We integrate assembly lines, and one customer packs small metal parts onto trays by hand. We need an enclosed pick-and-place machine that arranges the parts, and expect to fit the same machine at other sites.

1. Volume: 20 machines a year.
2. Parts: flat metal pieces, 16 × 8 × 1.5 mm, at most 1.5 g each. They arrive loose, in bulk.
3. Trays: 260 × 130 mm outside, to suit the customer's next machine. Each takes at least 150 parts in one layer, with every row touching the row before it until an operator lifts the tray out. Full trays must stack without lids.
4. Output: 3,000 parts an hour.
5. Tray stock: at least six empty trays at one loading, and room for as many full ones. Operators stand, so all trays must lie between 650 and 1,300 mm above the floor.
6. Other tools: we will later fit our own. The placing device needs a tool face to ISO 9409-1-31.5-4-M5, and must carry 5 kg there, tool included.
7. Safety: moving parts are fully enclosed. People need access from all four sides, but doors stay locked until motion has stopped. The machine's state must be visible across the hall.
8. Floor space: 1,300 × 1,400 mm with the doors shut, including feet, controls and fittings.
9. Moving in: at most 700 kg. Two people wheel it through a doorway 1,300 mm wide and 2,150 mm high, then level it on site.
10. Supplies: 230 V single phase, at most 1,500 W, and dry air at 6 bar through an 8 mm tube.
11. Hall temperature: 15 to 35 °C.

The designer's answer:

**What 3,000 parts an hour asks**

A tray pocket of 212 × 118 mm holds 14 rows of 12 parts, so 168. At 3,000 an hour a tray may take 202 s. One part at a time leaves under 1.2 s for each round trip. Four at a time makes 42 trips; with 15 s allowed for changing trays, each has 4.4 s, less its share of the stops for reloading. I choose four nozzles at 16 mm pitch, the length of a part.

**Letting gravity close the rows**

Rows must touch, which rules out a tray with a cell for each part. If the tray slopes, each row slides down against the last. I assume friction of 0.2 to 0.35 on acetal. The tangent of 15° is 0.27, which is too little; that of 25° is 0.47. At 35° the 1,064 mm incline would rise 160 mm more and load J1, J2 and the transfer 36% more. So magazine, table, shelf and robot stand on one plate at 25°.

| Choice | Taken | Alternative | Why it loses |
|---|---|---|---|
| Placing | four-axis SCARA, square to the slope | upright six-axis arm | two more joints, only to hold a constant angle |
| | | linear gantry | its beam or a rail stays in the tray heads' lane; the SCARA folds away over the nest |
| Tray transfer | two heads, 180 mm apart | one head | 795 mm of travel instead of 615; the axis, 975 mm long with its motor, would outgrow the 1,074 mm plate |
| Deck | two levels, 630 and 740 mm | one at 740 mm | the plate's lower end comes down to 641 mm |

**Trays up the slope**

The magazine, table and shelf lie in line. The lower head lifts an empty tray and lays it on the table 1.5 mm up the slope from its place; it slides down against two pins, and two tapered pins centre it with 0.5 mm a side. From 20 to 35 °C the 260 mm acetal tray grows 0.43 mm (260 × 0.00011 × 15), within that 1 mm. The upper head stacks the full tray. Parts lie 1.3 mm below the rim, so trays stack directly.

A full tray weighs about 0.39 kg, or 3.8 N. Four 15 mm cups hold about 37 N at 0.6 bar (4 × 154 mm² × 0.06).

The lifts have a 16 mm bore and reach 229 mm from guide to tray centre. At 5 bar, a stall would put 23 N m on the guide. They therefore sink on 1 bar: 20 N and 4.6 N m. As they rise on 5 bar, a jammed tray can put 8.5 N m on the guide before the cups let go (37 N × 229 mm), so the guide bought must be rated for at least that.

**Parts into the nest**

A bowl and a linear feeder queue the parts in a groove one part high, so none rides on another. The linear feeder halts during each pick. Its stand sits on four M10 studs, which set the track to the nest. Each 6 mm cup holds 1.2 N against a part's 0.015 N.

**An arm that stands on a slope**

The links are 225 and 175 mm, a reach of 400 mm; the farthest group of parts is about 370 mm away. An 80 mm riser puts the raised nozzles 159 mm above the plate. Without it they would hang below the 110 mm table.

Weight turns J1 and J2 here, so both need brakes. I build the arm round braked servos and 50:1 strain wave reducers. I estimate 3.2 kg for arm 1, 6.2 kg for arm 2 and 1 kg for the quill and its fittings, plus 5 kg at the tool face. The worst case is the arm stretched level across the slope, where g × sin 25° = 4.15 m/s².

| Axis | Needed to hold | Rated | Brake |
|---|---|---|---|
| J1 | 4.7 kg m × 4.15 = 19.5 N m | 33 N m | 1.3 × 50 = 65 N m |
| J2 | 1.6 kg m × 4.15 = 6.6 N m | 21 N m | 0.7 × 50 = 35 N m |
| J3, quill | 6 kg × g × cos 25° = 53 N | 135 N | 172 N, while J4 does not turn |
| J4, rotation | depends on the tool's balance | 4 N m | none |
| Transfer | about 4 kg × 4.15 = 17 N | 90 N | 110 N |

J3 and J4 drive the two nuts of a 16 mm ball screw spline through belts. Their motors slide to set the tension.

**Pieces for 20 machines a year**

This volume favours cut, folded and milled stock. Only the robot base, a hollow box, earns a pattern.

| Pieces | Material | Process and what it asks |
|---|---|---|
| Frame, 50 × 50 × 3.2 tube | steel S235 | sawn, drilled, welded; deck holes drilled after welding |
| Decks, 19 mm | steel S235 | laser-cut, drilled; also the drilling templates |
| Skins, control box | steel DC01 | laser-cut; the box is folded |
| Guard and doors | aluminium 6063-T6, 5 mm polycarbonate | sawn extrusion; panes routed to size |
| Work plate, cheeks, table | aluminium 6061-T6 | laser-cut; cheeks' seating edges milled |
| Trays | acetal | milled |
| Transfer channel | aluminium 6063-T6 | extruded; rail groove and dowel holes milled in one set-up |
| Robot base | aluminium A356 | sand cast over a core, with draft; foot, top and ends milled |
| Arms | aluminium 6061-T6 | milled from billet, seats bored |
| Arm cover, quill hood | PA12 | sintered from powder, then glued together |

Motors, reducers, screws, guides, feeders, valves and controllers are bought.

**Doors, stopping and cables**

Seven doors give access from all four sides. When the emergency stop is pressed, the drives brake under power. After 0.5 s two contactors drop, the air is dumped, and only then do the door magnets let go. J1 at 672°/s with 5 kg needs about 0.4 s (11.7 rad/s × 1.75 kg m² / 53 N m). With J2 at full speed too it needs longer, so the delay is still to be worked out for both.

The arm's leads run through a pipe and conduit from two sockets on its base. The vacuum tube enters the hollow quill from above, with a free loop for the stroke. An energy chain serves the carriage.

**Building and servicing it**

Weld, drill and coat the frame, then fit the switchgear before the decks close it in. Build the incline with its three cheeks on a bench and set it on the decks; peel shims under the short cheek take up the difference between the decks. Build the arm outward from its base, then add feeders, guard, doors, wiring and skins. In service, the switchgear cover lifts off with only an earth lead attached, and a window in the arm's drive plate reaches both belts.

**Check against the brief**

1. Volume: met; no piece needs a moulding tool. The transfer channel takes an extrusion die for only 17 m a year; milling it from bar is to be priced as well.
2. Parts: groove and cups fit them; feeding from bulk is to be tested.
3. Trays: 168 parts, met; stacking, met. Closing of the rows is to be tested. About 6 mm stays free above the last row, so rows can part once a tray is carried level.
4. Output: to be tested; the feeders must deliver 0.83 parts a second on average, and more while running, as reloading stops the machine.
5. Tray stock: seven empty and seven full, at 737 to 1,155 mm, met. Seven trays take 1,176 parts, and the bowl may need topping up sooner. Reloading stops the machine.
6. Tool face: four M5 on a 31.5 mm circle and a 20 mm recess, met; the pin hole, drawn 5.03 mm, must be reamed to 5 H7 (5.012 mm at most). With power on, J1 to J3 hold 5 kg by the estimate above; J4 depends on the tool's balance, and speed at that load is to be tested. Holding with power off is missed: J4 has no brake, so an unbalanced tool can swing, and 53 N on the 16 mm lead puts 0.14 N m on the free spline nut, so the quill may screw itself down past J3's brake. J4 therefore needs a motor with a brake. Still to be worked out are a fourth brake output, two poles where the signal socket has one free, and height under the arm cover: only 38 mm lie between the motor and the conduit's fitting, and the leads bend there.
7. Enclosure, four-sided access and tower light (lenses 2,093 to 2,279 mm up): met. Locking until motion has stopped is missed. After a commanded stop the doors unlock after a fixed 0.5 s, though the quill and the lifts may still sink once power and air are off; a power cut frees the magnets while the brakes still act. Spring-shut bolts must replace the magnets, withdrawn by power only once every axis is seen to stand; their room at the headers and the signals that prove standstill are to be worked out. Each lift needs a spring-applied lock, and each lock a tube to release it, so a wider energy chain has to be laid out: seven lines already fill 30 of its 32 mm. The panes are polycarbonate, as acrylic could shatter under a thrown 5 kg tool (55 J at J1's speed alone); they are still to be proven in their own mountings with J1 and J2 both at full speed.
8. Floor space: 1,181 × 1,246 mm, met.
9. Mass: 520 to 590 kg estimated, to be weighed; the decks alone are about 195 kg. Six castors carry 200 kg each; whether two people can push it is to be tested. With the tower light folded it is 1,181 mm wide and about 1,940 mm high, met. Six feet level it.
10. Supplies: 1,000 W robot, 100 W transfer, 120 W feeders and 240 W low voltage make 1,460 W. That leaves 40 W for losses in the power supply and the transfer's driver, so the limit is to be tested, short peaks included. The air inlet is 8 mm and the machine runs on 5 bar, met.
11. Temperature: tray fit, met; cabinet cooling to be tested.

Three more weak spots stay open:
- The tray heads stand higher than the nozzles, so the arm may swing right across their lane only while the carriage is at the magazine. In work it lays parts with the heads parked at the top, and waits over the nest whenever the carriage runs. The controller's zones must also keep the arm off its harness pipe and the stations. All this is still to be programmed and tested.
- The first full tray uses 49.5 of the lift's 50 mm; that leaves 0.5 mm for a shelf that lies low, as the cups' 4 mm of give only takes up a tray that lands early. The height tolerances from lift to shelf have to be added up; if they exceed it, the shelf needs longer pillars.
- The transfer screw turns at 1,800 rpm, close to a whirling speed that I put near 2,000 rpm. The usual limit is 80% of that, 1,600 rpm, so the top speed must come down from 600 to 533 mm/s, which isn't in the model yet. It also needs a run-up test.

The model that follows still has the door magnets, free lifts and brakeless J4. It may be released only once all three are changed and tested, with the mains cut in mid-move and an off-centre 5 kg tool on J4, and once the panes are proven and the weak spots above closed.

design.py (build123d, millimetres) builds the pieces and their assembly, and ends with product, the parts list, where each made piece names the folder of its shop programs. Its other words: bodies: what moves as one, the first standing still; joins: how the copies of a body hold; joints: a tree, each at 0 in the pose drawn; stops: copies that meet at the end of a range; couples: gears, screws, belts and cables; cables: drawn only; order: each copy with the way it comes from, and how far; show: about six seconds of the product at work; yearly: how many are made in a year; spec: the ratings, loads, sizes and flows of such a product; drives: what moves each axis; tools: tool points with their payload; unit: two parts of one bought reducer or screw. Part 1 of 6:

FILE: design.py
"""Enclosed multi-part pick-and-place arranging machine.

A four-axis SCARA stands on a 25 degree work plate. It takes parts four at a time from a fed nest and lays them in rows
on trays, which a linear axis with two vacuum heads brings from a magazine and takes on to a shelf.
"""

import math
from collections import defaultdict
from contextlib import contextmanager
from functools import cache, wraps
from itertools import product as combinations

from build123d import *


# ------------------------------------------------------------------ sizes

# Stock thicknesses, and the width of a folded edge
FOLD = 20
SKIN, SHEET, HEAVY_SHEET, STRIP, PANE = 1.52, 1.9, 2.28, 3.04, 5
T6, T10, T13, T16, T19 = 6.35, 9.53, 12.7, 15.88, 19.05
PRESS, SHIM = 0.02, 2  # a dowel's hole is reamed so much under; peel shims set heights
EDGE_BREAK = 0.3  # chamfer on the cut edges that a hand meets

# Cabinet
WIDTH, DEPTH, ROOF = 1100, 1200, 1880
LOW, HIGH, STEP_X = 630, 740, 580  # the tops of the decks, and the step between them
TUBE, TUBE_WALL, TUBE_R, INSET = 50, 3.2, 5, 12  # welded frame
FRAME_Z, SKIN_Z = 126, 113
LEG_X = (INSET + TUBE / 2, STEP_X + 2 + TUBE / 2, WIDTH - INSET - TUBE / 2)
LEG_Y = (INSET + TUBE / 2, DEPTH / 2, DEPTH - INSET - TUBE / 2)
LOW_RAIL, HIGH_RAIL, CROSS_RAIL = LEG_X[1] - LEG_X[0] - TUBE, LEG_X[2] - LEG_X[1] - TUBE, LEG_Y[1] - LEG_Y[0] - TUBE
RAIL_HOLE = 100  # from each end of a frame rail
SKIN_SCREW_Z, SKIN_SCREW_DROP = 142, 50  # lower row; upper row below the deck's top
CASTOR_AT = (105, 60)  # from the foot, which it clears all round even when that is screwed right up
FOOT_EDGE = 2 - TUBE / 2  # the foot plate reaches under the leg's outer walls, and leaves a step for the weld
PULL, PULL_CUT = (116, 44), (106, 34)
END_PULLS, SIDE_PULLS = [(y, 360) for y in (265, DEPTH - 265)], [(x, 408) for x in (232, WIDTH - 232)]
SEAM, SEAM_SCREW = 2, 12  # from the middle of the rear leg to the edges and screws of the two rear skins
PAN_Z = FRAME_Z + TUBE

# Guard
PROFILE, SLOT, LIP, SLOT_DEPTH = 40, 8.2, 4.3, 12.2
HALF = PROFILE / 2
CORE_HOLE, END_CAP = 6.8, 3  # each post ends in a cap, flush with the roof
MULLION_X, MULLION_Y = STEP_X - HALF, 695
PANEL_RAILS = (1345, 1655)
SIDE_RAIL, END_RAIL, BAY = WIDTH - 2 * PROFILE, DEPTH - 2 * PROFILE, MULLION_Y - HALF - PROFILE
LOW_SILL, HIGH_SILL, NARROW = STEP_X - 2 * PROFILE, WIDTH - STEP_X - PROFILE, DEPTH - MULLION_Y - HALF - PROFILE
TALL, SHORT = ROOF - LOW - 2 * PROFILE, ROOF - HIGH - 2 * PROFILE  # heights of the door openings
HOLD_DOWN = 120  # from each end of a sill
DOOR, DOOR_GAP, GROOVE, PEG = 30, 2.5, 7, 30
DOOR_EDGE = DOOR + DOOR_GAP
HINGE_END, HINGE_LENGTH, HINGE_PITCH, LEAF = 142, 64, 34, 5
HANDLE, HANDLE_CUT, HANDLE_EDGE = (62, 124), (50, 112), 90
SWITCH_EDGE = 78
PANEL_H, BOX_DEPTH = PANEL_RAILS[1] - PANEL_RAILS[0] - PROFILE - SHIM, 143  # the box stands on the lower transom; shims fill the gap above
BOX_END_H, BOX_END_NOTCH, BOX_GLANDS = PANEL_H - 4 * SHEET, 10, [(-270, y) for y in (90, 30, -30)]
SCREEN_X, SCREEN, SCREEN_CUT = 182, (212, 160), (192, 138)
BUTTONS = {"Selector switch": (-17, 41), "Start button": (45, 41), "Stop button": (-17, -21), "Emergency stop button": (45, -21)}
TOWER_X, TOWER_D, TOWER_BODY, TOWER_TIER, TOWER_RING = 49, 56, 201, 54, 12
JUNCTION, ROOF_JUNCTION_X, BOX_JUNCTION = (90, 40, 20), 300, (-150, 0)
TOWER_LEAD = (88, 62)  # its hole in the roof
LAMP_X, LAMP_Y, LAMP_LENGTH = 640, (480, 980), 320
CLIP_Y, CLIP_HEIGHTS = MULLION_Y + 14, (950, 1235, 1520)  # cable clips on the rear mullion

# Incline: x as in the cabinet, y up the slope, z square to the work plate
TILT = 25
SLOPE_Y, SLOPE_Z, SLOPE_LENGTH = 100, 660, 1064
SLOPE = Pos(0, SLOPE_Y, SLOPE_Z) * Rot(TILT, 0, 0)
CHEEK_X, CHEEK_END = (98, 558, 816), 1065
TRAY, TRAY_X, TRAYS = (260, 130, 5), 420, 7
MAGAZINE_Y, WORK_Y, SHELF_Y = 95, 505, 890  # the three places of a tray
TABLE_Y, TABLE_Z = (360, 680), 110
LONG_PILLAR, SHORT_PILLAR, PILLAR_D = TABLE_Z - T6, 60, 20
STACK_Z, SHELF_Z, POCKET = 71, SHORT_PILLAR + T6, 2.8
TRAY_KEY, WALL_TOP, WALL_LEAD = 16, 112, 3.5  # a tray's two cut corners; the magazine's walls and their lead-in
GUIDE_D, GUIDE_H, GUIDE_TIP = 12, 44, (5, 8)  # beside the stack of full trays
NEST_X, NEST_Y, NEST_Z, PART = 595, 445, 93, (16, 8, 1.5)  # the workpiece's size

# Transfer axis: origin under the centre line of its channel, near the lower end
AXIS_X = 158
TRANSFER = SLOPE * Pos(AXIS_X, 0, T16)
CHANNEL_Y, CHANNEL_W, CHANNEL_H, CHANNEL_WALL = (-10, 850), 58, 44, 5
FLOOR, RAIL_Z, RAIL_SEAT, GUIDE_LENGTH = 9.5, 8, 24.06, 60.4  # the milled floor, and the groove in it that lines up the rail
BED_X, BED_Y = (-52, 47), (135, 790)
SCREW_Z, WING_Z, BLOCK_TOP, SLIDER_Z = 37, 46, 54, (22, 64)  # inside of the axis
FOOT_FACE, MOTOR_FACE, BUFFER, FLOAT = 10, 785, 6, 0.5  # the foot bearing floats so far each way
CARRIAGE_Y, SLIDER_LENGTH, NUT_FLANGE, NUT_SINK = 710, 125, 8, 3
HEAD_PITCH, LIFT_STROKE = SHELF_Y - CARRIAGE_Y, 50
CARRIAGE_TOP = SLIDER_Z[1] + T10
LIFT_X, LIFT_TABLE = 22, 60
HEAD_REACH = TRAY_X - AXIS_X - LIFT_X
CUPS = (118, 45)

# SCARA: heights from its mounting face
ROBOT_X, ROBOT_Y, RISER = 670, 640, 80  # its whole sweep lies inside the guard
ARM_1, ARM_2 = 225, 175
J1, J2 = -127, 133
J1_RANGE, J2_RANGE, STROKE, J3_UP = 130, 145, 160, 10
OVERRUN, DAMPER = 3, 5  # degrees or mm from each end of a range to its buffer; thickness of the quill's buffers
RATIO, QUILL_LEAD = 50, 16
BASE_X, BASE_W, BASE_H, BASE_WALL, BASE_FOOT = (-142, 72), 124, 160, 6, 12
BASE_FOOT_X, BASE_FOOT_W = (-124, 60), 166
PIPE_X, PIPE_D, PIPE_H = -112, 42, 145
FLANGE_D, FLANGE_PILOT, FLANGE_Z, MOTOR_WALL = 116, 92, 170, 15
FLANGE_RIM, FLANGE_SPIGOT, MOTOR_PILOT = 6, FLANGE_PILOT - 0.04, 50
CORD, SEAL_DEPTH, INPUT_SEAL, OUTPUT_SEAL = 1.5, 1.15, 59, 18  # O-rings of the grease rooms, and their recesses
PIPE_BORE, PIPE_SPIGOT, PIPE_RELIEF = 24, 14, (29.6, 3)
ARM_1_Z, ARM_1_R, ARM_1_EDGE = (178, 230), (60, 45), 4
ARM_2_Z, ARM_2_R, NOSE_Z, BELT_FLOOR = (240, 280), 50, 211, 249
J1_OUT, J2_OUT, J2_SEAT, WEB = 208, 216, 250, 10  # faces of the reducers
MOTOR_X, MOTOR_Y = 78, 22  # J3 and J4 motors
DRIVE_TOP = ARM_2_Z[1] + T6
MOTOR_Z, J4_MOTOR_Z, J4_SHAFT = DRIVE_TOP + T6, 283, 32  # the J4 motor is sunk close to its belt
BELT_SLACK, BELT_TAKE_UP = 4, 2  # how far each motor slides toward the quill, and away from it
QUILL_D, QUILL_Z = 16, (154, 482)
TOOL_Z, HEAD_W, HEAD_H, GALLERY_Z, NOZZLE, CHECK_VALVE = 140, 76, 16, -6, 45, 14
COVER_Z, COVER_TOP, HOOD_TOP, COVER_WALL = 265, 455, 483, 3
CONDUIT_X, BEACON_X = 80, 5
ROBOT = SLOPE * Pos(ROBOT_X, ROBOT_Y, RISER) * Rot(0, 0, 180)
LINK_1 = ROBOT * Rot(0, 0, J1)
LINK_2 = LINK_1 * Pos(ARM_1, 0, 0) * Rot(0, 0, J2)
WRIST = LINK_2 * Pos(ARM_2, 0, 0)

# Feeding station on the high deck
STAND_TOP, JACK, JACK_NUT, JACK_WASHER = HIGH + 75, 110, 8.4, 2.5  # the stand is set on four M10 jack studs
BOWL_AT, BOWL_D, DRIVE_H, MOUNT_H = (922, 366.5), 210, 85, 15
FEEDER_AT = (735, 470)
POST_AT, POST_D, POST_H = (580, 247), 20, 335
POST_FOOT_X, POST_FOOT_H, POST_TOE_H, POST_SINK, POST_SET_SCREWS = (-15, 26, 74), 140, 18, 40, (10, 30)
FILTER_X, CAMERA_AIM = 31, Plane((0, 22, 0), z_dir=(0.6, 0.75, -0.28))
FEED_BOXES, VALVES_AT = [(656, 160), (782, 160)], (968, 212)
GROMMETS = [(900, 700), (995, 530), (680, 900), (890, 200), (1000, MULLION_Y)]

# Metric threads: pitch, clearance hole, counterbore
PITCH = {3: 0.5, 4: 0.7, 5: 0.8, 6: 1, 8: 1.25, 10: 1.5, 12: 1.75, 16: 2, 20: 1.5, 32: 1.5}
CLEAR = {3: 3.4, 4: 4.5, 5: 5.5, 6: 6.6, 8: 9}
COUNTERBORE = {3: 6.5, 4: 8, 5: 9.5, 6: 11}
GLAND_M, GLAND_HOLE = 20, 20.3  # cable glands to IEC 60423
RIVET_NUT, CLINCH_HOLE = {5: (7, 12), 6: (9, 14), 8: (11, 16)}, 5.4  # hole and length as set; hole for an M4 clinch nut

UP, DOWN, PX, NX, PY, NY = (0, 0, 1), (0, 0, -1), (1, 0, 0), (-1, 0, 0), (0, 1, 0), (0, -1, 0)
CUT = Mode.SUBTRACT
WORLD = Location()
STEEL, THIN_STEEL, ALUMINIUM, EXTRUDED = "mild steel S235", "steel DC01", "aluminium 6061-T6", "aluminium 6063-T6"
IVORY, WHITE, BRIGHT, BLACK = "#c9c8ba paint", "#e6e8e8 paint", "anodised aluminium", "#202024 anodised"


# ------------------------------------------------------------------ hole patterns

def pm(half, middle=0):
    return (middle - half, middle + half)


def ends(length, margin):
    return (margin, length - margin)


def grid(x, y, z):
    """Every point that the given coordinates make."""
    return list(combinations(*(v if isinstance(v, (tuple, list, range)) else (v,) for v in (x, y, z))))


def ring(diameter, count, z, start=0, x=0):
    turns = [math.radians(start + 360 * k / count) for k in range(count)]
    return [(x + diameter / 2 * math.cos(t), diameter / 2 * math.sin(t), z) for t in turns]


def level(points, z):
    return [(p[0], p[1], z) for p in points]


def point(frame, *p):
    return tuple((frame * Pos(*p)).position)


def heading(frame, way):
    return tuple(Vector(point(frame, *way)) - frame.position)


def facing(at, way, x=None):
    """A place whose z points along way."""
    return Plane(at, x_dir=x, z_dir=way).location


LOW_DECK_SCREWS = grid([LEG_X[0] + TUBE / 2 + a for a in ends(LOW_RAIL, RAIL_HOLE)], LEG_Y, 0)
HIGH_DECK_SCREWS = grid([LEG_X[1] + TUBE / 2 + a for a in ends(HIGH_RAIL, RAIL_HOLE)], LEG_Y, 0)
END_SILL_HOLES = (*ends(END_RAIL, HOLD_DOWN), END_RAIL / 2)
LOW_SILL_SCREWS = grid(HALF, [PROFILE + a for a in END_SILL_HOLES], 0) + grid([PROFILE + a for a in ends(LOW_SILL, HOLD_DOWN)], ends(DEPTH, HALF), 0)
HIGH_SILL_SCREWS = grid(WIDTH - HALF, [PROFILE + a for a in END_SILL_HOLES], 0) + grid([STEP_X + a for a in ends(HIGH_SILL, HOLD_DOWN)], ends(DEPTH, HALF), 0)
PAN_HOLES = pm(CROSS_RAIL / 2 - RAIL_HOLE)
PANEL_SCREWS = [p for p in grid((*pm(BAY / 2 - 11), 0), (*pm(PANEL_H / 2 - 11), 0), 0) if p != (0, 0, 0)]
BOX_SCREW_X, BOX_SCREW_Z = pm(240), SHEET - HALF
SCREEN_SCREWS = grid(pm(100), pm(74), 0)
LONG_CHEEK = dict(start=110, deck=LOW, top=(210, 770, 1020), foot=(260, 700, 1020))
SHORT_CHEEK = dict(start=575, deck=HIGH + SHIM, top=(730, 1020), foot=(680, 1020))
TABLE_PILLARS = grid(pm(110, TRAY_X), (TABLE_Y[0] + 20, TABLE_Y[1] - 20), 0)
SHELF_PILLARS = grid(pm(90, TRAY_X), pm(45, SHELF_Y), 0)
STACK_POSTS = grid(pm(70, TRAY_X), SHELF_Y - (TRAY[1] + PILLAR_D) / 2 - 1.5, 0)  # the full trays lean on them
TRAY_STOPS = grid(pm(70, TRAY_X), WORK_Y - TRAY[1] / 2 - 2.5, 0)  # the tray at work leans on two pins
TRAY_PINS = grid(pm(TRAY[0] / 2 + 4.5, TRAY_X), WORK_Y, 0)  # and two tapered pins centre it
STACK_GUIDES = grid(pm((TRAY[0] + GUIDE_D) / 2 + 0.5, TRAY_X), SHELF_Y, 0)
KEY_PIN = (5.5 - TRAY[0] / 2, TRAY[1] / 2 - 5.5, T10 / 2)  # in a cut corner: it keeps out a tray that is upside down
NEST_PILLARS = grid(pm(22), 13, 0)
STAND_JACKS = level([(690, 300), (690, 410), (1005, 278), (1005, 480)], 0)
WALL_Y = TRAY[1] / 2 + 0.5 + T10 / 2
WALL_SCREWS = (-55, 100)
BED_SCREWS = grid(pm(39), (BED_Y[0] + 20, BED_Y[1] - 200), 0)
CHANNEL_SCREWS = grid(pm(18), (170, 400, 620), 0)
RAIL_HOLES = grid(0, range(55, 776, 40), 0)  # MGW12: pitch 40
FOOT_BLOCK_PIN, MOTOR_BLOCK_PINS = grid(0, 0, FLOOR), grid(0, (794, 841), FLOOR)  # on the rail's centre line
FOOT_BLOCK_SCREWS, MOTOR_BLOCK_SCREWS = grid(pm(16), 0, 0), grid(pm(16), 820, 0)
STRIP_SCREWS = grid(pm(18), (-4, MOTOR_FACE + 12), 0)
GUIDE_Y, GUIDE_SCREWS = pm(32), grid(pm(14), pm(14), 0)
CARRIAGE_SCREWS = grid(pm(35), pm(45), 0)
LIFT_SCREWS, FRAME_SCREWS = grid(-7, pm(15), 0), grid(28, pm(15), 0)
FOOT_BOLTS, FOOT_DOWELS = grid((-105, 45), pm(72), 0), grid(-30, pm(72), 0)
RISER_X, RISER_Y = (-110, 20), pm(42)
RISER_PIN_X = (-90, 0)
RISER_DOWELS = level(list(zip(RISER_PIN_X, RISER_Y)), 0)  # one in each wall, above and below
FLANGE_SCREWS = ring(105, 6, 0)
J1_STOP_R, J1_BUFFER_D, J1_STOP_M, J2_STOP_R, J2_BUFFER_D, J2_STOP_M = 74, 28, 12, 49, 18, 8  # hard stops


def stop_angle(reach, radius, buffer_d, m):
    """Between a buffer and the cap screw that meets it, with the joint in the middle of its range."""
    return reach + OVERRUN + 2 * math.degrees(math.asin((buffer_d + 1.5 * m) / 4 / radius))


J1_BUFFERS = [ring(2 * J1_STOP_R, 1, 0, a)[0] for a in pm(stop_angle(J1_RANGE, J1_STOP_R, J1_BUFFER_D, J1_STOP_M))]
J2_STOPS = [ring(2 * J2_STOP_R, 1, ARM_2_Z[0], a)[0] for a in pm(stop_angle(J2_RANGE, J2_STOP_R, J2_BUFFER_D, J2_STOP_M), 180)]
J1_STOP, J2_BUFFER = (J1_STOP_R, 0, ARM_1_Z[0]), (ARM_1 - J2_STOP_R, 0, ARM_1_Z[1])
SOCKET_PLATE_Z, SOCKET_SCREWS, SOCKETS = 80, grid(pm(38), pm(54), 0), [(0, 23, 0), (0, -23, 0)]  # power, signals
SOCKET_PLATE_W, SOCKET_PLATE_WRAP, FRONT_COVER_SCREWS = 128, 52, grid(pm(29), pm(37), 0)
CAP_SCREWS, ROBOT_EARTH = grid(0, pm(33), 0), (27, 0)
MOTOR_PLATE_X, MOTOR_PLATE_W, MOTOR_PLATE_SCREWS = (-38, 40), 42, grid((-30, 32), 0, 0)
DRIVE_SCREWS = grid(40, pm(40), 0) + grid(125, pm(44), 0) + grid(197, pm(38), 0)
DRIVE_DOWELS = grid((44, ARM_2 + 44), 0, 0)
COVER_SCREW_X, COVER_SCREW_Z = (10, 150), 273
TOOL_SCREWS, TOOL_PIN = ring(31.5, 4, 0, 45), ring(31.5, 1, 0, 90)  # ISO 9409-1-31.5-4-M5
NOZZLES = grid([PART[0] * (k - 1.5) for k in range(4)], 0, 0)
SADDLE_X, SADDLE_SCREWS, TRACK_SCREW_Y = pm(45, FEEDER_AT[0]), pm(22), 11
BOWL_SCREWS, FEEDER_SCREWS = ring(140, 3, 0, 90), grid(pm(40), 0, 0)
BOX_FEET, VALVE_FEET = grid(0, pm(40), 0), grid(pm(20), 0, 0)
POST_ARM_SEATS, POST_FOOT_SCREWS = (71, 100), grid((38, 62), 0, 0)
# Strain wave units: flange, its thickness, body, output, height; circle and thread of the flange and of the output
REDUCER_20 = dict(flange=93, thick=16, body=72, output=54, height=J1_OUT - FLANGE_Z, circle=82, screw=5, out_circle=32, out_count=8, out_screw=6)
REDUCER_17 = dict(flange=79, thick=14, body=63, output=46, height=J2_SEAT - J2_OUT, circle=71, screw=4, out_circle=27, out_count=6, out_screw=5)
J1_OUT_SCREWS, J2_OUT_SCREWS = (ring(r["out_circle"], r["out_count"], 0, x=x) for r, x in ((REDUCER_20, 0), (REDUCER_17, ARM_1)))
BIG_MOTOR_SCREWS, SMALL_MOTOR_SCREWS = ring(70, 4, 0, 45), ring(46, 2, 0, 45)


# ------------------------------------------------------------------ features

PIECES = {}  # the product's list of pieces
HOLES = {}  # each piece's hole table
_holes = []


def piece(name, **entry):
    """Enters a piece in the list, with the table of the holes and threads that its function draws."""
    PIECES[name] = entry

    def enter(make):
        @cache
        @wraps(make)
        def build():
            _holes.clear()
            part = make()
            HOLES[name] = list(_holes)
            if "bought" in entry and (threads := [h["thread"] for h in _holes if "thread" in h]):
                entry["threads"] = threads
            return part
        build.piece = name
        return build
    return enter


def made(name, material, finish, **more):
    return piece(name, folder=name.lower().replace(" ", "_"), material=material, finish=finish, **more)


def bought(name, sold_as, material, finish, grams, **more):
    return piece(name, bought=sold_as, material=material, finish=finish, grams=grams, **more)


def span(size):
    return size if isinstance(size, tuple) else pm(size / 2)


def block(x, y, z, r=0, on=Plane.XY, mode=Mode.ADD):
    """An extruded rectangle; each size is a centred length or (from, to)."""
    (x0, x1), (y0, y1), (z0, z1) = (sorted(span(v)) for v in (x, y, z))
    with BuildSketch(on.offset(z0)) as outline:
        with Locations(((x0 + x1) / 2, (y0 + y1) / 2)):
            RectangleRounded(x1 - x0, y1 - y0, r) if r else Rectangle(x1 - x0, y1 - y0)
    extrude(outline.sketch, z1 - z0, dir=on.z_dir, mode=mode)


def disc(d, z, at=((0, 0),), on=Plane.XY, mode=Mode.ADD):
    z0, z1 = sorted(span(z))
    with BuildSketch(on.offset(z0)) as outline:
        with Locations(*[p[:2] for p in at]):
            Circle(d / 2)
    extrude(outline.sketch, z1 - z0, dir=on.z_dir, mode=mode)


def hexagon(flats, z, mode=Mode.ADD):
    with BuildSketch(Plane.XY.offset(z[0])) as outline:
        RegularPolygon(flats / 2, 6, major_radius=False)
    extrude(outline.sketch, z[1] - z[0], dir=UP, mode=mode)


def prism(corners, z, r=0, on=Plane.XY, mode=Mode.ADD):
    z0, z1 = span(z)
    with BuildSketch(on.offset(z0)) as outline:
        Polygon(*corners, align=None)
        if r:
            fillet(outline.vertices(), r)
    extrude(outline.sketch, z1 - z0, dir=on.z_dir, mode=mode)


def turned(corners, mode=Mode.ADD):
    """A (radius, z) outline revolved about z."""
    with BuildSketch(Plane.XZ) as outline:
        Polygon(*corners, align=None)
    revolve(outline.sketch, Axis.Z, mode=mode)


def folded(corners, thickness, length):
    """Sheet along x whose outer face follows the (y, z) corners counter-clockwise; the inside radius is one thickness."""
    outer = [Vector(c) for c in corners]
    normals = [(b - a).normalized().rotate(Axis.Z, 90) * thickness for a, b in zip(outer, outer[1:])]
    inner = [c + a + b for c, a, b in zip(outer, [Vector(), *normals], [*normals, Vector()])]
    with BuildSketch(Plane.YZ.offset(span(length)[0])) as section:
        Polygon(*outer, *inner[::-1], align=None)
        for bends, radius in ((outer[1:-1], 2 * thickness), (inner[1:-1], thickness)):
            fillet([v for v in section.vertices() if any((Vector(v) - c).length < 0.01 for c in bends)], radius)
    extrude(section.sketch, span(length)[1] - span(length)[0], dir=PX)


def sink(outline, points, way):
    with BuildPart() as tool:
        turned([(0, 0), *outline])
    with Locations(*[facing(p, way) for p in points]):
        add(tool.part, mode=CUT)


def thread(d, start, end, male=True, pitch=None):
    entry = {"male": male, "d": d, "pitch": pitch or PITCH[d], "from": list(start), "to": list(end)}
    _holes.append({"kind": "thread", "thread": entry})


def drill(points, way, d, depth, blind=False):
    """Drilled holes; way points out of the face."""
    sink([(d / 2, 0), (d / 2, -depth), (0, -depth - 0.3 * d * blind)], points, way)
    _holes.extend(dict(kind="drill", at=p, way=way, d=d, depth=depth, blind=blind) for p in points)


def tap(points, way, m, depth, blind=False):
    """Tapped holes; a blind one is drilled two pitches deeper."""
    core, drilled = round(m - PITCH[m] + 0.01, 1), depth + 2 * PITCH[m]
    bottom = [(core / 2, -depth), (core / 2, -drilled), (0, -drilled - 0.3 * core)] if blind else [(0, -depth)]
    sink([(m / 2, 0), (m / 2, -depth), *bottom], points, way)
    for p in points:
        _holes.append(dict(kind="tap", at=p, way=way, d=core, m=m, depth=drilled if blind else depth, tapped=depth, blind=blind))
        thread(m, p, Vector(p) - Vector(way) * depth, male=False)


def countersink(points, way, m, depth):
    """For ISO 10642 heads."""
    d, head = CLEAR[m], 2.24 * m
    sink([(head / 2, 0), (d / 2, (d - head) / 2), (d / 2, -depth), (0, -depth)], points, way)
    _holes.extend(dict(kind="drill", at=p, way=way, d=d, depth=depth, blind=False, countersink=head) for p in points)


def counterbore(points, way, m, depth, head):
    drill(points, way, CLEAR[m], depth)
    sink([(COUNTERBORE[m] / 2, 0), (COUNTERBORE[m] / 2, -head), (0, -head)], points, way)
    _holes.extend(dict(kind="counterbore", at=p, way=way, d=COUNTERBORE[m], depth=head, blind=True) for p in points)


def rivet_hole(points, way, m):
    """In a frame tube's wall, sunk for a flush rivet nut."""
    d = RIVET_NUT[m][0]
    sink([(d / 2 + 0.6, 0), (d / 2, -0.6), (d / 2, -TUBE_WALL), (0, -TUBE_WALL)], points, way)
    _holes.extend(dict(kind="drill", at=p, way=way, d=d, depth=TUBE_WALL, blind=False, countersink=d + 1.2) for p in points)


def ream(points, way, d, depth, blind=False, spare=1):
    """H7 pin holes with a lead-in; a blind one is drilled deeper by spare."""
    core = round(d - 0.2, 1)
    bottom = [(core / 2, -depth), (core / 2, -depth - spare), (0, -depth - spare - 0.3 * core)] if blind else [(0, -depth)]
    sink([(d / 2 + 0.3, 0), (d / 2, -0.3), (d / 2, -depth), *bottom], points, way)
    _holes.extend(dict(kind="ream", at=p, way=way, d=core, size=d, depth=depth + spare * blind, reamed=depth, blind=blind, countersink=d + 0.6)
                  for p in points)


def seat(at, way, d, depth, blind=True):
    """A bored H7 seat with a lead-in."""
    sink([(d / 2 + 0.4, 0), (d / 2, -0.4), (d / 2, -depth), (0, -depth)], [at], way)
    _holes.append(dict(kind="seat", at=at, way=way, d=d, depth=depth, blind=blind))


def seal_recess(at, way, d):
    """A flat counterbore, in which the mating face squeezes an O-ring."""
    sink([(d / 2, 0), (d / 2, -SEAL_DEPTH), (0, -SEAL_DEPTH)], [at], way)
    _holes.append(dict(kind="counterbore", at=at, way=way, d=d, depth=SEAL_DEPTH, blind=True))


# ------------------------------------------------------------------ standard parts

CAP_HEAD = {3: (5.5, 2.5), 4: (7, 3), 5: (8.5, 4), 6: (10, 5), 8: (13, 6), 12: (18, 10)}  # head, key
BUTTON_HEAD = {3: (5.7, 2), 4: (7.6, 2.5), 5: (9.5, 3), 6: (10.5, 4), 8: (14, 5)}
STANDARDS = {"Cap screw": "ISO4762", "Button screw": "ISO7380", "Countersunk screw": "ISO10642", "Set screw": "ISO4026"}


def shank(m, length):
    tip = min(0.12 * m, 0.6)
    return [(0, -length), (m / 2 - tip, -length), (m / 2, tip - length)]


def make_cap_screw(m, length):
    head, key = CAP_HEAD[m]
    with BuildPart() as p:
        turned([*shank(m, length), (m / 2, 0), (head / 2, 0), (head / 2, 0.9 * m), (0.45 * head, m), (0, m)])
        hexagon(key, (0.45 * m, m), CUT)
    return p.part


def make_button_screw(m, length):
    (head, key), high = BUTTON_HEAD[m], 0.55 * m
    with BuildPart() as p:
        turned([*shank(m, length), (m / 2, 0), (head / 2, 0), (head / 2, 0.15 * high), (0.45 * head, 0.4 * high), (0.23 * head, high), (0, high)])
        hexagon(key, (0.4 * high, high), CUT)
    return p.part


def make_countersunk_screw(m, length):
    with BuildPart() as p:
        turned([*shank(m, length), (m / 2, -0.62 * m), (1.12 * m, 0), (0, 0)])
        hexagon(BUTTON_HEAD[m][1], (-0.44 * m, 0), CUT)
    return p.part


def make_set_screw(m, length):
    with BuildPart() as p:
        turned([*shank(m, length), (m / 2, 0), (0, 0)])
        hexagon(m / 2, (-0.39 * length, 0), CUT)
    return p.part


def dowel(d, length):
    with BuildPart() as p:
        disc(d, (0, length))
        chamfer(p.edges().filter_by(GeomType.CIRCLE), d / 10)
    return p.part


@piece("Dowel 6x16", bought="ISO2338 6x16")
def make_dowel_6x16():
    return dowel(6, 16)


@bought("Diamond pin", "diamond locating pin 6 x 16, hardened and ground", "steel", "steel", 3)
def make_diamond_pin():
    """Relieved along y, where its fellow dowel lies, so that the distance of the two holes may stray by 0.12."""
    with BuildPart() as p:
        turned([(0, 0), (2.4, 0), (3, 0.6), (3, 8.5), (2.995, 9), (2.995, 15.4), (2.5, 16), (0, 16)])  # the head is g6
        for side in (1, -1):
            prism([(x, side * y) for x, y in ((3.2, 0.35), (3.2, 4), (-3.2, 4), (-3.2, 0.35), (0, 2.4))], (9, 16), mode=CUT)
    return p.part


@piece("Dowel 5x10", bought="ISO2338 5x10")
def make_dowel_5x10():
    return dowel(5, 10)


@piece("Dowel 5x50", bought="ISO2338 5x50")
def make_dowel_5x50():
    return dowel(5, 50)


def o_ring(outside):
    with BuildPart() as p:
        Torus((outside - CORD) / 2, CORD / 2)
    return p.part


@piece("O-ring 56x1.5", bought="ORING 56x1.5", material="rubber NBR")
def make_o_ring_56():
    return o_ring(INPUT_SEAL)


@piece("O-ring 15x1.5", bought="ORING 15x1.5", material="rubber NBR")
def make_o_ring_15():
    return o_ring(OUTPUT_SEAL)


@piece("Nut M4", bought="ISO4032 M4")
def make_nut_m4():
    with BuildPart() as p:
        hexagon(7, (0, 3.2))
        disc(4, (0, 3.2), mode=CUT)
    return p.part


@piece("Nut M16", bought="ISO4032 M16")
def make_nut_m16():
    with BuildPart() as p:
        hexagon(24, (0, 14.8))
        disc(16, (0, 14.8), mode=CUT)
    return p.part


def sleeve(bore, outside, length):
    with BuildPart() as p:
        disc(outside, (0, length))
        disc(bore, (0, length), mode=CUT)
    return p.part


@piece("Bearing inner ring", bought="BEARING 608")
def make_bearing_inner_ring():
    return sleeve(8, 12.5, 7)


@piece("Bearing outer ring", bought="BEARING 608")
def make_bearing_outer_ring():
    return sleeve(13, 22, 7)


def rivet_nut(m):
    r, length, bulge = RIVET_NUT[m][0] / 2, RIVET_NUT[m][1], TUBE_WALL + 1.5
    with BuildPart() as p:
        turned([(m / 2 + 0.2, 0), (r + 0.6, 0), (r, -0.6), (r, -TUBE_WALL), (r + 1.3, -TUBE_WALL), (r + 1.3, -bulge), (r, -bulge),
                (r, -length), (0, -length), (0, -bulge), (m / 2 + 0.2, -bulge)])
        tap([(0, 0, -bulge)], UP, m, length - bulge)
    return p.part


@bought("Rivet nut M5", "knurled blind rivet nut M5, small countersunk head", "steel", "zinc steel", 2, set=True)
def make_rivet_nut_m5():
    return rivet_nut(5)


@bought("Rivet nut M6", "knurled blind rivet nut M6, small countersunk head", "steel", "zinc steel", 4, set=True)
def make_rivet_nut_m6():
    return rivet_nut(6)


@bought("Rivet nut M8", "knurled blind rivet nut M8, small countersunk head", "steel", "zinc steel", 6, set=True)
def make_rivet_nut_m8():
    return rivet_nut(8)


@piece("Clinch nut M4", bought="CLINCH M4")
def make_clinch_nut_m4():
    with BuildPart() as p:
        turned([(2, -0.9), (CLINCH_HOLE / 2, -0.9), (CLINCH_HOLE / 2, 0), (3.95, 0), (3.95, 2), (2, 2)])
    return p.part


@piece("Jack stud", bought=f"ROD M10x{JACK}")
def make_jack_stud():
    with BuildPart() as p:
        disc(10, (-JACK, 0))
        chamfer(p.edges().filter_by(GeomType.CIRCLE), 0.6)
    return p.part


@piece("Nut M10", bought="ISO4032 M10")
def make_nut_m10():
    with BuildPart() as p:
        hexagon(16, (0, JACK_NUT))
        disc(10, (0, JACK_NUT), mode=CUT)
    return p.part


@bought("Large washer M10", "large washer ISO 7093, 10.5 x 30 x 2.5", "steel", "zinc steel", 12)
def make_large_washer_m10():
    return sleeve(10.5, 30, JACK_WASHER)


@piece("Earth stud", bought="STUD M4x12")
def make_earth_stud():
    with BuildPart() as p:
        disc(4, (0, 12))
    return p.part


@bought("Peel shim", "laminated peel shim washer 20 x 9 x 2", "stainless steel 304", "stainless steel", 4)
def make_peel_shim():
    return sleeve(9, 20, SHIM)


@piece("Switch magnet", bought="MAGNET 6x8")
def make_switch_magnet():
    with BuildPart() as p:
        disc(6, (0, 8))
        chamfer(p.edges().filter_by(GeomType.CIRCLE), 0.2)
    return p.part


@piece("Standoff", bought="STANDOFF M3x8")
def make_standoff():
    return sleeve(3, 4.2, 8)


# ------------------------------------------------------------------ cabinet

def square_tube(length):
    block(TUBE, TUBE, (0, length), TUBE_R)
    block(TUBE - 2 * TUBE_WALL, TUBE - 2 * TUBE_WALL, (0, length), TUBE_R - TUBE_WALL, mode=CUT)


def leg(deck, seam=False):
    """Drilled on two faces for the skins' rivet nuts, twice where two skins meet; holes that stay open vent the tube."""
    heights = (SKIN_SCREW_Z - FRAME_Z, deck - SKIN_SCREW_DROP - FRAME_Z)
    with BuildPart() as p:
        square_tube(deck - T19 - FRAME_Z)
        rivet_hole(grid(-TUBE / 2, 0, heights), NX, 5)
        rivet_hole(grid(pm(SEAM_SCREW) if seam else 0, -TUBE / 2, heights), NY, 5)
    return p.part


def frame_rail(length, m):
    with BuildPart() as p:
        square_tube(length)
        rivet_hole(grid(0, TUBE / 2, ends(length, RAIL_HOLE)), PY, m)
    return p.part


@made("Low leg", STEEL, IVORY)
def make_low_leg():
    return leg(LOW)


@made("High leg", STEEL, IVORY)
def make_high_leg():
    return leg(HIGH)


@made("Rear leg", STEEL, IVORY)
def make_rear_leg():
    return leg(HIGH, seam=True)


@made("Low bay tube", STEEL, IVORY)
def make_low_bay_tube():
    return frame_rail(LOW_RAIL, 8)


@made("High bay tube", STEEL, IVORY)
def make_high_bay_tube():
    return frame_rail(HIGH_RAIL, 8)


@made("Cross tube", STEEL, IVORY)
def make_cross_tube():
    return frame_rail(CROSS_RAIL, 6)


@made("Foot plate", STEEL, IVORY)
def make_foot_plate():
    with BuildPart() as p:
        prism([(FOOT_EDGE, FOOT_EDGE), (50, FOOT_EDGE), (125, 35), (125, 80), (70, 80), (FOOT_EDGE, 35)], T16, 8)
        tap([(0, 0, T16 / 2)], UP, 16, T16)
        tap([(*CASTOR_AT, T16 / 2)], UP, 12, T16)
    return p.part


@bought("Tube plug", "ribbed plug for square tube 50 x 50 x 3.2", "LDPE", "black plastic", 18)
def make_tube_plug():
    """It closes the lower end of a leg that has no foot plate, and ends below the skins' rivet nuts."""
    inside, r, spigot = TUBE - 2 * TUBE_WALL, TUBE_R - TUBE_WALL, (-10.5, 0)
    with BuildPart() as p:
        block(TUBE, TUBE, (0, 5), TUBE_R)
        fillet(p.edges().group_by(Axis.Z)[-1], 2)
        block(inside - 3, inside - 3, spigot, r)
        chamfer(p.edges().group_by(Axis.Z)[0], 1)
        for z in (-2.5, -5.5, -8.5):  # the ribs as the tube bends them back
            block(inside + 0.09, inside + 0.09, pm(0.6, z), r + 0.2)
        block(inside - 7, inside - 7, spigot, r, mode=CUT)
    return p.part


@made("Step sheet", THIN_STEEL, IVORY)
def make_step_sheet():
    with BuildPart() as p:
        block(ends(DEPTH, INSET + TUBE_R), (LOW - T19, HIGH - T19 - 1), (0, SKIN), 2)
    return p.part


@bought("Levelling foot", "levelling foot M16 x 100, base 120 with rubber pad, 15 kN", "steel", "blackened steel", 1100)
def make_levelling_foot():
    with BuildPart() as p:
        turned([(0, 0), (57, 0), (60, 4), (60, 14), (56, 20), (20, 38), (14, 46), (14, 56), (8, 56), (8, 176), (0, 176)])
        hexagon(32, (56, 76))
        thread(16, (0, 0, 76), (0, 0, 176))
    return p.part


@bought("Castor", "swivel castor 75 with M12 stem, 200 kg", "steel", "black plastic", 800)
def make_castor():
    """It hangs clear of the floor while the machine stands on its feet."""
    with BuildPart() as p:  # wheel, fork and swivel as one solid
        turned([(0, -22), (30, -22), (30, -10), (14, -6), (14, 0), (6, 0), (6, 12), (0, 12)])
        for side in ((17, 21), (-21, -17)):
            prism([(-22, -22), (-30, -74), (-10, -80), (20, -22)], side, on=Plane.XZ)
        disc(75, 32, [(-18, -68)], Plane.XZ)
        disc(12, 46, [(-18, -68)], Plane.XZ)
        thread(12, (0, 0, 0), (0, 0, 12))
    return p.part


@made("Low deck", STEEL, "#1f352e paint")
def make_low_deck():
    with BuildPart() as p:
        block((0, STEP_X - 3), (0, DEPTH), (-T19, 0), 3)  # clear of the welded step
        countersink(LOW_DECK_SCREWS, UP, 8, T19)
        tap(LOW_SILL_SCREWS, UP, 6, T19)
        drill(grid(CHEEK_X[:2], LONG_CHEEK["foot"], 0), UP, 10, T19)
    return p.part


def around(at, points):
    return [(at[0] + x, at[1] + y, z) for x, y, z in points]


UNIT_SCREWS = around(FEED_BOXES[0], BOX_FEET) + around(FEED_BOXES[1], BOX_FEET) + around(VALVES_AT, VALVE_FEET)


@made("High deck", STEEL, "#1f352e paint")
def make_high_deck():
    with BuildPart() as p:
        block((STEP_X, WIDTH), (0, DEPTH), (-T19, 0), 3)
        disc(50, (-T19, 0), GROMMETS, mode=CUT)
        countersink(HIGH_DECK_SCREWS, UP, 8, T19)
        tap(HIGH_SILL_SCREWS, UP, 6, T19)
        drill(grid(CHEEK_X[2], SHORT_CHEEK["foot"], 0), UP, 10, T19)
        tap(STAND_JACKS, UP, 10, T19)
        tap(around(POST_AT, POST_FOOT_SCREWS), UP, 8, T19)
        drill(UNIT_SCREWS, UP, CLEAR[5], T19)
    return p.part


@bought("Deck grommet", "snap bush 50 for cables", "PA6", "black plastic", 12)
def make_deck_grommet():
    with BuildPart() as p:
        turned([(23, 2), (28, 2), (28, 0), (24.9, 0), (24.9, -T19), (25.4, -T19), (24.4, -T19 - 3), (23, -T19 - 3)])
    return p.part


# Skins lie in their own plane: x along the cabinet's face, y up
FRONT_SKIN_SCREWS = grid(LEG_Y, (SKIN_SCREW_Z, LOW - SKIN_SCREW_DROP), 0)
SWITCHGEAR_SCREWS, SERVICE_SCREWS = (grid(y, (SKIN_SCREW_Z, HIGH - SKIN_SCREW_DROP), 0)
                                     for y in ((LEG_Y[0], LEG_Y[1] - SEAM_SCREW), (LEG_Y[1] + SEAM_SCREW, LEG_Y[2])))
SIDE_SKIN_SCREWS = grid(LEG_X, SKIN_SCREW_Z, 0) + grid(LEG_X[0], LOW - SKIN_SCREW_DROP, 0) + grid(LEG_X[1:], HIGH - SKIN_SCREW_DROP, 0)
OUTLET_AT, SWITCHGEAR_PULLS = (200, 570), [(y, 420) for y in (160, 460)]
FAN_AT, ISOLATOR_AT, GLAND_AT, AIR_AT, REGULATOR_AT = (760, 290), (680, 600), (680, 420), (1040, 560), (900, 560)
SKIN_EARTH, SERVICE_EARTH, PLUG = (520, 240), (760, 420), facing((WIDTH + 72, 600, 18), NY)


def pierce_skin(screws, pulls, earth=SKIN_EARTH):
    disc(7, (0, SKIN), screws, mode=CUT)
    disc(4, (0, SKIN), [earth], mode=CUT)  # for a flush stud
    for x, y in pulls:
        block(pm(PULL_CUT[0] / 2, x), pm(PULL_CUT[1] / 2, y), (0, SKIN), 4, mode=CUT)


@made("Front skin", THIN_STEEL, IVORY)
def make_front_skin():
    with BuildPart() as p:
        block(ends(DEPTH, INSET + 8), (SKIN_Z, LOW - T19 - 1), (0, SKIN), 2)
        pierce_skin(FRONT_SKIN_SCREWS, END_PULLS)
    return p.part


@made("Side skin", THIN_STEEL, IVORY)
def make_side_skin():
    (x0, x1), low, high = ends(WIDTH, INSET + 8), LOW - T19 - 1, HIGH - T19 - 1
    with BuildPart() as p:
        prism([(x0, SKIN_Z), (x1, SKIN_Z), (x1, high), (STEP_X + 1, high), (STEP_X + 1, low), (x0, low)], (0, SKIN), 2)
        pierce_skin(SIDE_SKIN_SCREWS, SIDE_PULLS)
    return p.part


def rear_skin(y, vent):
    block(y, (SKIN_Z, HIGH - T19 - 1), (0, SKIN), 2)
    block(pm(62.5, vent[0]), pm(62.5, vent[1]), (0, SKIN), 4, mode=CUT)


@made("Switchgear cover", THIN_STEEL, IVORY)
def make_switchgear_cover():
    """It lifts off the switchgear, and carries no wire but its long earth lead."""
    with BuildPart() as p:
        rear_skin((INSET + 8, LEG_Y[1] - SEAM), OUTLET_AT)
        pierce_skin(SWITCHGEAR_SCREWS, SWITCHGEAR_PULLS)
    return p.part


@made("Service panel", THIN_STEEL, IVORY)
def make_service_panel():
    """It stays on the frame, with all that is wired or piped."""
    with BuildPart() as p:
        rear_skin((LEG_Y[1] + SEAM, DEPTH - INSET - 8), FAN_AT)
        pierce_skin(SERVICE_SCREWS, (), SERVICE_EARTH)
        disc(22.3, (0, SKIN), [ISOLATOR_AT, AIR_AT, REGULATOR_AT], mode=CUT)
        disc(GLAND_HOLE, (0, SKIN), [GLAND_AT], mode=CUT)
    return p.part


def snap_in(rim, cut, sheet, depth, proud=2.5):
    """A flanged body that goes through a cut-out and catches behind the sheet; the sheet's face is z = 0."""
    block(*rim, (0, proud), 6)
    block(cut[0] - 0.4, cut[1] - 0.4, (-depth, 0), 4)
    prism([(-cut[1] / 2 - 0.5, -sheet), (-cut[1] / 2 + 0.3, -sheet - 4), (cut[1] / 2 - 0.3, -sheet - 4), (cut[1] / 2 + 0.5, -sheet)], 24, on=Plane.YZ)


@bought("Recessed pull", "snap-in recessed pull 116 x 44", "ABS", "black plastic", 25)
def make_recessed_pull():
    with BuildPart() as p:
        snap_in(PULL, PULL_CUT, SKIN, 18)
        block(PULL_CUT[0] - 4, PULL_CUT[1] - 4, (-16, 3), 3, mode=CUT)
    return p.part


def louvres():
    for y in range(-48, 49, 16):
        block(112, pm(4, y), (-20, 6), mode=CUT)


@bought("Filter fan", "snap-in filter fan 150, 24 V 5 W", "ABS V0", "light grey plastic", 550)
def make_filter_fan():
    with BuildPart() as p:
        snap_in((150, 150), (125, 125), SKIN, 58, 6)
        disc(114, (-58, -18), mode=CUT)
        louvres()
        disc(44, (-56, -16))
        for y in range(-48, 49, 12):
            block(120, pm(1.5, y), (-58, -55))
    return p.part


@bought("Outlet filter", "snap-in outlet filter 150", "ABS V0", "light grey plastic", 150)
def make_outlet_filter():
    with BuildPart() as p:
        snap_in((150, 150), (125, 125), SKIN, 18, 6)
        louvres()
    return p.part


# ------------------------------------------------------------------ guard

def profile(length, tapped=(), across_x=(), across_y=(), hold_downs=()):
    """Slotted profile along z. Its end screws' heads slide in the next profile's slot, and are tightened through a cross hole."""
    cavity = [(HALF, SLOT / 2), (HALF - LIP, SLOT / 2), (HALF - LIP, 10.2), (12.5, 10.2), (HALF - SLOT_DEPTH, 5.5)]
    with BuildPart() as p:
        with BuildSketch():
            RectangleRounded(PROFILE, PROFILE, 2)
            with PolarLocations(0, 4):
                Polygon(*cavity, *[(x, -y) for x, y in cavity[::-1]], align=None, mode=CUT)
            with GridLocations(30, 30, 2, 2):
                Rectangle(5, 5, mode=CUT)
            Circle(CORE_HOLE / 2, mode=CUT)
        extrude(amount=length)
        for z in tapped:
            tap([(0, 0, z)], UP if z else DOWN, 8, 20, blind=True)
        if across_x:
            drill(grid(HALF, 0, across_x), PX, 7, PROFILE)
        if across_y:
            drill(grid(0, HALF, across_y), PY, 7.2, PROFILE)
        if hold_downs:
            drill(grid(0, HALF, hold_downs), PY, 7.2, PROFILE)
            drill(grid(0, HALF, hold_downs), PY, 11, LIP + 1, blind=True)
    return p.part


@made("Panel post", EXTRUDED, BRIGHT)
def make_panel_post():
    corners = ends(ROOF - LOW, HALF)
    return profile(ROOF - LOW - END_CAP, (), corners, (*corners, *[z - LOW for z in PANEL_RAILS]))


@made("Long post", EXTRUDED, BRIGHT)
def make_long_post():
    return profile(ROOF - LOW - END_CAP, (), ends(ROOF - LOW, HALF), ends(ROOF - LOW, HALF))


@made("Short post", EXTRUDED, BRIGHT)
def make_short_post():
    return profile(ROOF - HIGH - END_CAP, (), ends(ROOF - HIGH, HALF), ends(ROOF - HIGH, HALF))


@made("Side mullion", EXTRUDED, BRIGHT)
def make_side_mullion():
    return profile(TALL + PROFILE, [TALL + PROFILE], (HALF, HIGH - LOW + HALF))


@made("Front mullion", EXTRUDED, BRIGHT)
def make_front_mullion():
    return profile(TALL, (0, TALL), across_y=[z - LOW - PROFILE for z in PANEL_RAILS])


@made("Rear mullion", EXTRUDED, BRIGHT)
def make_rear_mullion():
    return profile(SHORT, (0, SHORT))


@made("Side header", EXTRUDED, BRIGHT)
def make_side_header():
    return profile(SIDE_RAIL, (0, SIDE_RAIL), across_y=[MULLION_X - PROFILE])


@made("End header", EXTRUDED, BRIGHT)
def make_end_header():
    return profile(END_RAIL, (0, END_RAIL), [MULLION_Y - PROFILE], [MULLION_Y - PROFILE])


@made("Roof beam", EXTRUDED, BRIGHT)
def make_roof_beam():
    return profile(SIDE_RAIL, (0, SIDE_RAIL))


@made("End sill", EXTRUDED, BRIGHT)
def make_end_sill():
    return profile(END_RAIL, (0, END_RAIL), across_y=[MULLION_Y - PROFILE], hold_downs=END_SILL_HOLES)


@made("Low sill", EXTRUDED, BRIGHT)
def make_low_sill():
    return profile(LOW_SILL, (0, LOW_SILL), hold_downs=ends(LOW_SILL, HOLD_DOWN))


@made("High sill", EXTRUDED, BRIGHT)
def make_high_sill():
    return profile(HIGH_SILL, (0, HIGH_SILL), hold_downs=ends(HIGH_SILL, HOLD_DOWN))


@made("Panel transom", EXTRUDED, BRIGHT)
def make_panel_transom():
    return profile(BAY, (0, BAY))


@bought("Profile end cap", "knock-in end cap for 40 x 40 profile, slot 8", "PA6", "#c4c8c8 plastic", 6)
def make_profile_end_cap():
    """It covers a post's sawn end; its peg is tight in the core hole."""
    r = CORE_HOLE / 2 + 0.045
    with BuildPart() as p:
        block(PROFILE, PROFILE, (0, END_CAP), 2)
        fillet(p.edges().group_by(Axis.Z)[-1], 0.8)
        turned([(0, 0), (r, 0), (r, -9), (r - 0.8, -11), (0, -11)])
    return p.part


@bought("Hammer nut", "hammer nut M5 for slot 8", "steel", "zinc steel", 4)
def make_hammer_nut():
    """The profile's face is z = 0, and its slot runs along x."""
    with BuildPart() as p:
        block(7.8, 15, (-LIP - 4, -LIP), 2)
        disc(7.8, (-LIP, -2.3))
        tap([(0, 0, -2.3)], UP, 5, 6)
    return p.part


@bought("Double slot nut", "slot nut 2 x M5 for slot 8", "steel", "zinc steel", 25)
def make_double_slot_nut():
    with BuildPart() as p:
        block(50, 14, (-LIP - 4, -LIP))
        block(50, 7.8, (-LIP, -2.3))
        tap(grid(pm(HINGE_PITCH / 2), 0, -2.3), UP, 5, 6)
    return p.part


@bought("Pane clip", "quarter-turn panel clip for slot 8, with M5 nut", "PA6-GF30", "#d8d8cc plastic", 18)
def make_pane_clip():
    with BuildPart() as p:
        block(26, PROFILE - 2 * PANE, (0, 22), 3)
        disc(8, (-LIP, 0))
        block(8, 15, (-LIP - 3, -LIP), 2)
        tap([(0, HALF - PANE, 13)], PY, 5, PROFILE - 2 * PANE)
    return p.part


# Fixed panes: the opening, and each clip's place on its edge with the way that it points
def clips(width, height, bottom=(), top=(), left=(), right=()):
    return ([((x, 0), PY) for x in bottom] + [((x, height), NY) for x in top]
            + [((0, y), PX) for y in left] + [((width, y), NX) for y in right])


LOWER_H, UPPER_H = PANEL_RAILS[0] - HALF - LOW - PROFILE, ROOF - PROFILE - PANEL_RAILS[1] - HALF

GLAZING = {
    "Lower window": (BAY, LOWER_H, clips(BAY, LOWER_H, [BAY / 2], (), (24, LOWER_H / 2, LOWER_H - 24), (LOWER_H / 2, LOWER_H - 24))),
    "Upper window": (BAY, UPPER_H, clips(BAY, UPPER_H, [BAY / 2], [BAY / 2], ends(UPPER_H, 24), ends(UPPER_H, 24))),
    "Wide roof pane": (SIDE_RAIL, BAY, clips(SIDE_RAIL, BAY, ends(SIDE_RAIL, 200), ends(SIDE_RAIL, 340))),
    "Narrow roof pane": (SIDE_RAIL, NARROW, clips(SIDE_RAIL, NARROW, ends(SIDE_RAIL, 340), ends(SIDE_RAIL, 200))),
}
LAMP_SCREWS = grid(0, pm(130), 0)


def fixed_pane(name, more_holes=()):
    width, height, held = GLAZING[name]
    with BuildPart() as p:
        block(ends(width, 1.5), ends(height, 1.5), (-PANE, 0), 2)
        disc(7, (-PANE, 0), [(x + 13 * way[0], y + 13 * way[1]) for (x, y), way in held] + list(more_holes), mode=CUT)
    return p.part


@made("Lower window", "PC", "clear")
def make_lower_window():
    return fixed_pane("Lower window")


@made("Upper window", "PC", "clear")
def make_upper_window():
    return fixed_pane("Upper window")


@made("Wide roof pane", "PC", "clear")
def make_wide_roof_pane():
    return fixed_pane("Wide roof pane", around((LAMP_X - PROFILE, LAMP_Y[0] - PROFILE), LAMP_SCREWS) + around(TOWER_LEAD, [(-PROFILE, -PROFILE, 0)]))


@made("Narrow roof pane", "PC", "clear")
def make_narrow_roof_pane():
    return fixed_pane("Narrow roof pane", around((LAMP_X - PROFILE, LAMP_Y[1] - MULLION_Y - HALF), LAMP_SCREWS))


@bought("Roof lamp", "LED batten lamp 320, 24 V 6 W", "PC", "white plastic", 220)
def make_roof_lamp():
    with BuildPart() as p:
        block(36, LAMP_LENGTH, (-30, 0), 3)
        for y in pm(LAMP_LENGTH / 2 - 6):
            block(24, pm(6, y), (-68, -30))
        disc(32, LAMP_LENGTH - 24, [(0, -54)], Plane.XZ)
        tap(LAMP_SCREWS, UP, 5, 10, blind=True)
    return p.part


# ------------------------------------------------------------------ doors

SCREW_WALL = 7.5
DOOR_CAVITY = ((-12, 5), DOOR - 2 * SCREW_WALL)


def hinge_heights(height):
    return (*pm(height / 2 - HINGE_END), 0)[:3 if height == TALL else 2]


def door_section(opening):
    """Closed profile along z, with a glazing groove toward +x."""
    length = opening - 2 * DOOR_EDGE
    block(DOOR, DOOR, length, 1.5)
    block(*DOOR_CAVITY, length, mode=CUT)
    block((-12, -4.5), DOOR - 5, length, mode=CUT)
    block((DOOR / 2 - GROOVE, DOOR / 2), PANE + 0.4, length, mode=CUT)
    for y in ((5, 12), (-12, -5)):
        block((7.5, 12.5), y, length, mode=CUT)


def stile(height, hinged):
    with BuildPart() as p:
        door_section(height)
        if hinged:
            tap([(0, -DOOR / 2, z) for h in hinge_heights(height) for z in pm(HINGE_PITCH / 2, h)], NY, 5, SCREW_WALL)
    return p.part


def door_bar(width):
    with BuildPart() as p:
        door_section(width)
        tap(grid(0, DOOR / 2, pm(width / 2 - SWITCH_EDGE)), PY, 5, SCREW_WALL)  # for the switch's target, at either end
    return p.part


def door_pane(width, height):
    edge = DOOR_EDGE - GROOVE + 1
    with BuildPart() as p:
        block(ends(width, edge), height - 2 * edge, PANE, 1)
        block(pm(HANDLE_CUT[0] / 2, width - HANDLE_EDGE), HANDLE_CUT[1], PANE, 4, mode=CUT)
    return p.part


@made("Tall hinge stile", EXTRUDED, BRIGHT)
def make_tall_hinge_stile():
    return stile(TALL, hinged=True)


@made("Tall latch stile", EXTRUDED, BRIGHT)
def make_tall_latch_stile():
    return stile(TALL, hinged=False)


@made("Short hinge stile", EXTRUDED, BRIGHT)
def make_short_hinge_stile():
    return stile(SHORT, hinged=True)


@made("Short latch stile", EXTRUDED, BRIGHT)
def make_short_latch_stile():
    return stile(SHORT, hinged=False)


@made("Low door bar", EXTRUDED, BRIGHT)
def make_low_door_bar():
    return door_bar(LOW_SILL)


@made("High door bar", EXTRUDED, BRIGHT)
def make_high_door_bar():
    return door_bar(HIGH_SILL)


@made("Narrow door bar", EXTRUDED, BRIGHT)
def make_narrow_door_bar():
    return door_bar(NARROW)


@made("Wide door bar", EXTRUDED, BRIGHT)
def make_wide_door_bar():
    return door_bar(BAY)


@made("Low door pane", "PC", "clear")
def make_low_door_pane():
    return door_pane(LOW_SILL, TALL)


@made("High door pane", "PC", "clear")
def make_high_door_pane():
    return door_pane(HIGH_SILL, SHORT)


@made("Front door pane", "PC", "clear")
def make_front_door_pane():
    return door_pane(NARROW, TALL)


@made("Narrow door pane", "PC", "clear")
def make_narrow_door_pane():
    return door_pane(NARROW, SHORT)


@made("Wide door pane", "PC", "clear")
def make_wide_door_pane():
    return door_pane(BAY, SHORT)


@bought("Door corner", "knock-in corner connector for 30 x 30 door profile", "aluminium A380", "#9aa0a0 paint", 70)
def make_door_corner():
    reach, groove = (DOOR / 2, DOOR / 2 + PEG), (DOOR / 2 - GROOVE, DOOR / 2)
    with BuildPart() as p:
        block(DOOR, DOOR, DOOR)
        block(*DOOR_CAVITY, reach)  # the pegs' crush ribs are left off
        block(reach, DOOR_CAVITY[1], DOOR_CAVITY[0])
        chamfer(p.edges().group_by(Axis.Z)[-1] + p.edges().group_by(Axis.X)[-1], 1)
        block(groove, PANE + 0.4, groove, mode=CUT)
    return p.part


@bought("Door handle", "snap-in recessed door handle 62 x 124", "ABS", "#3a3c36 plastic", 45)
def make_door_handle():
    with BuildPart() as p:
        snap_in(HANDLE, HANDLE_CUT, PANE, 17)
        block(HANDLE_CUT[0] - 4, HANDLE_CUT[1] - 4, (-15, 3), 3, mode=CUT)
        block(10, HANDLE_CUT[1], (0, 2.5))  # grip
    return p.part


HINGE = "die-cast butt hinge 64 x 62 for profiles"


@bought("Hinge frame leaf", HINGE, "zinc", "#c4c8c2 paint", 60)
def make_hinge_frame_leaf():
    """The pin lies on z; the leaves' backs are at y = LEAF."""
    with BuildPart() as p:
        block((-32, -LEAF - 0.3), (0, LEAF), HINGE_LENGTH)
        for z in ((-HINGE_LENGTH / 2, -12), (12, HINGE_LENGTH / 2)):
            block((-LEAF - 1, 0), (0, LEAF), z)
            disc(2 * LEAF, z)
        disc(5, HINGE_LENGTH)
        countersink(grid(-HALF, 0, pm(HINGE_PITCH / 2)), NY, 5, LEAF)
    return p.part


@bought("Hinge door leaf", HINGE, "zinc", "#c4c8c2 paint", 50)
def make_hinge_door_leaf():
    with BuildPart() as p:
        block((LEAF + 0.3, 30), (0, LEAF), HINGE_LENGTH)
        block((0, LEAF + 1), (0, LEAF), 23.9)
        disc(2 * LEAF, 23.9)
        disc(5.1, 24, mode=CUT)
        countersink(grid(DOOR_GAP + DOOR / 2, 0, pm(HINGE_PITCH / 2)), NY, 5, LEAF)
    return p.part


@bought("Door switch", "magnetic door catch with two-channel safety switch and 500 N guard-locking magnet, 24 V 5 W", "PA6-GF30", "dark grey plastic", 220)
def make_door_switch():
    """It lets the door go 0.5 s after a stop, whether or not all axes stand, and at once in a power cut."""
    with BuildPart() as p:
        block(44, (-52, 12), (0, 14), 3)
        block(44, (-52, -14), (14, 19), 3)  # the magnet's coil
        block(44, (-50, -24), (DOOR + 5 - PROFILE, 0))
        for x in ((-22, -10), (10, 22)):
            block(x, 8, (-2, 0))
        drill([(0, 0, 14)], UP, CLEAR[5], 14)
    return p.part


@bought("Door target", "coded magnet target and armature plate for a guard-locking door switch", "steel", "zinc steel", 38)
def make_door_target():
    with BuildPart() as p:
        block(44, 24, (0, 5), 3)
        countersink([(0, 0, 5)], UP, 5, 5)
    return p.part
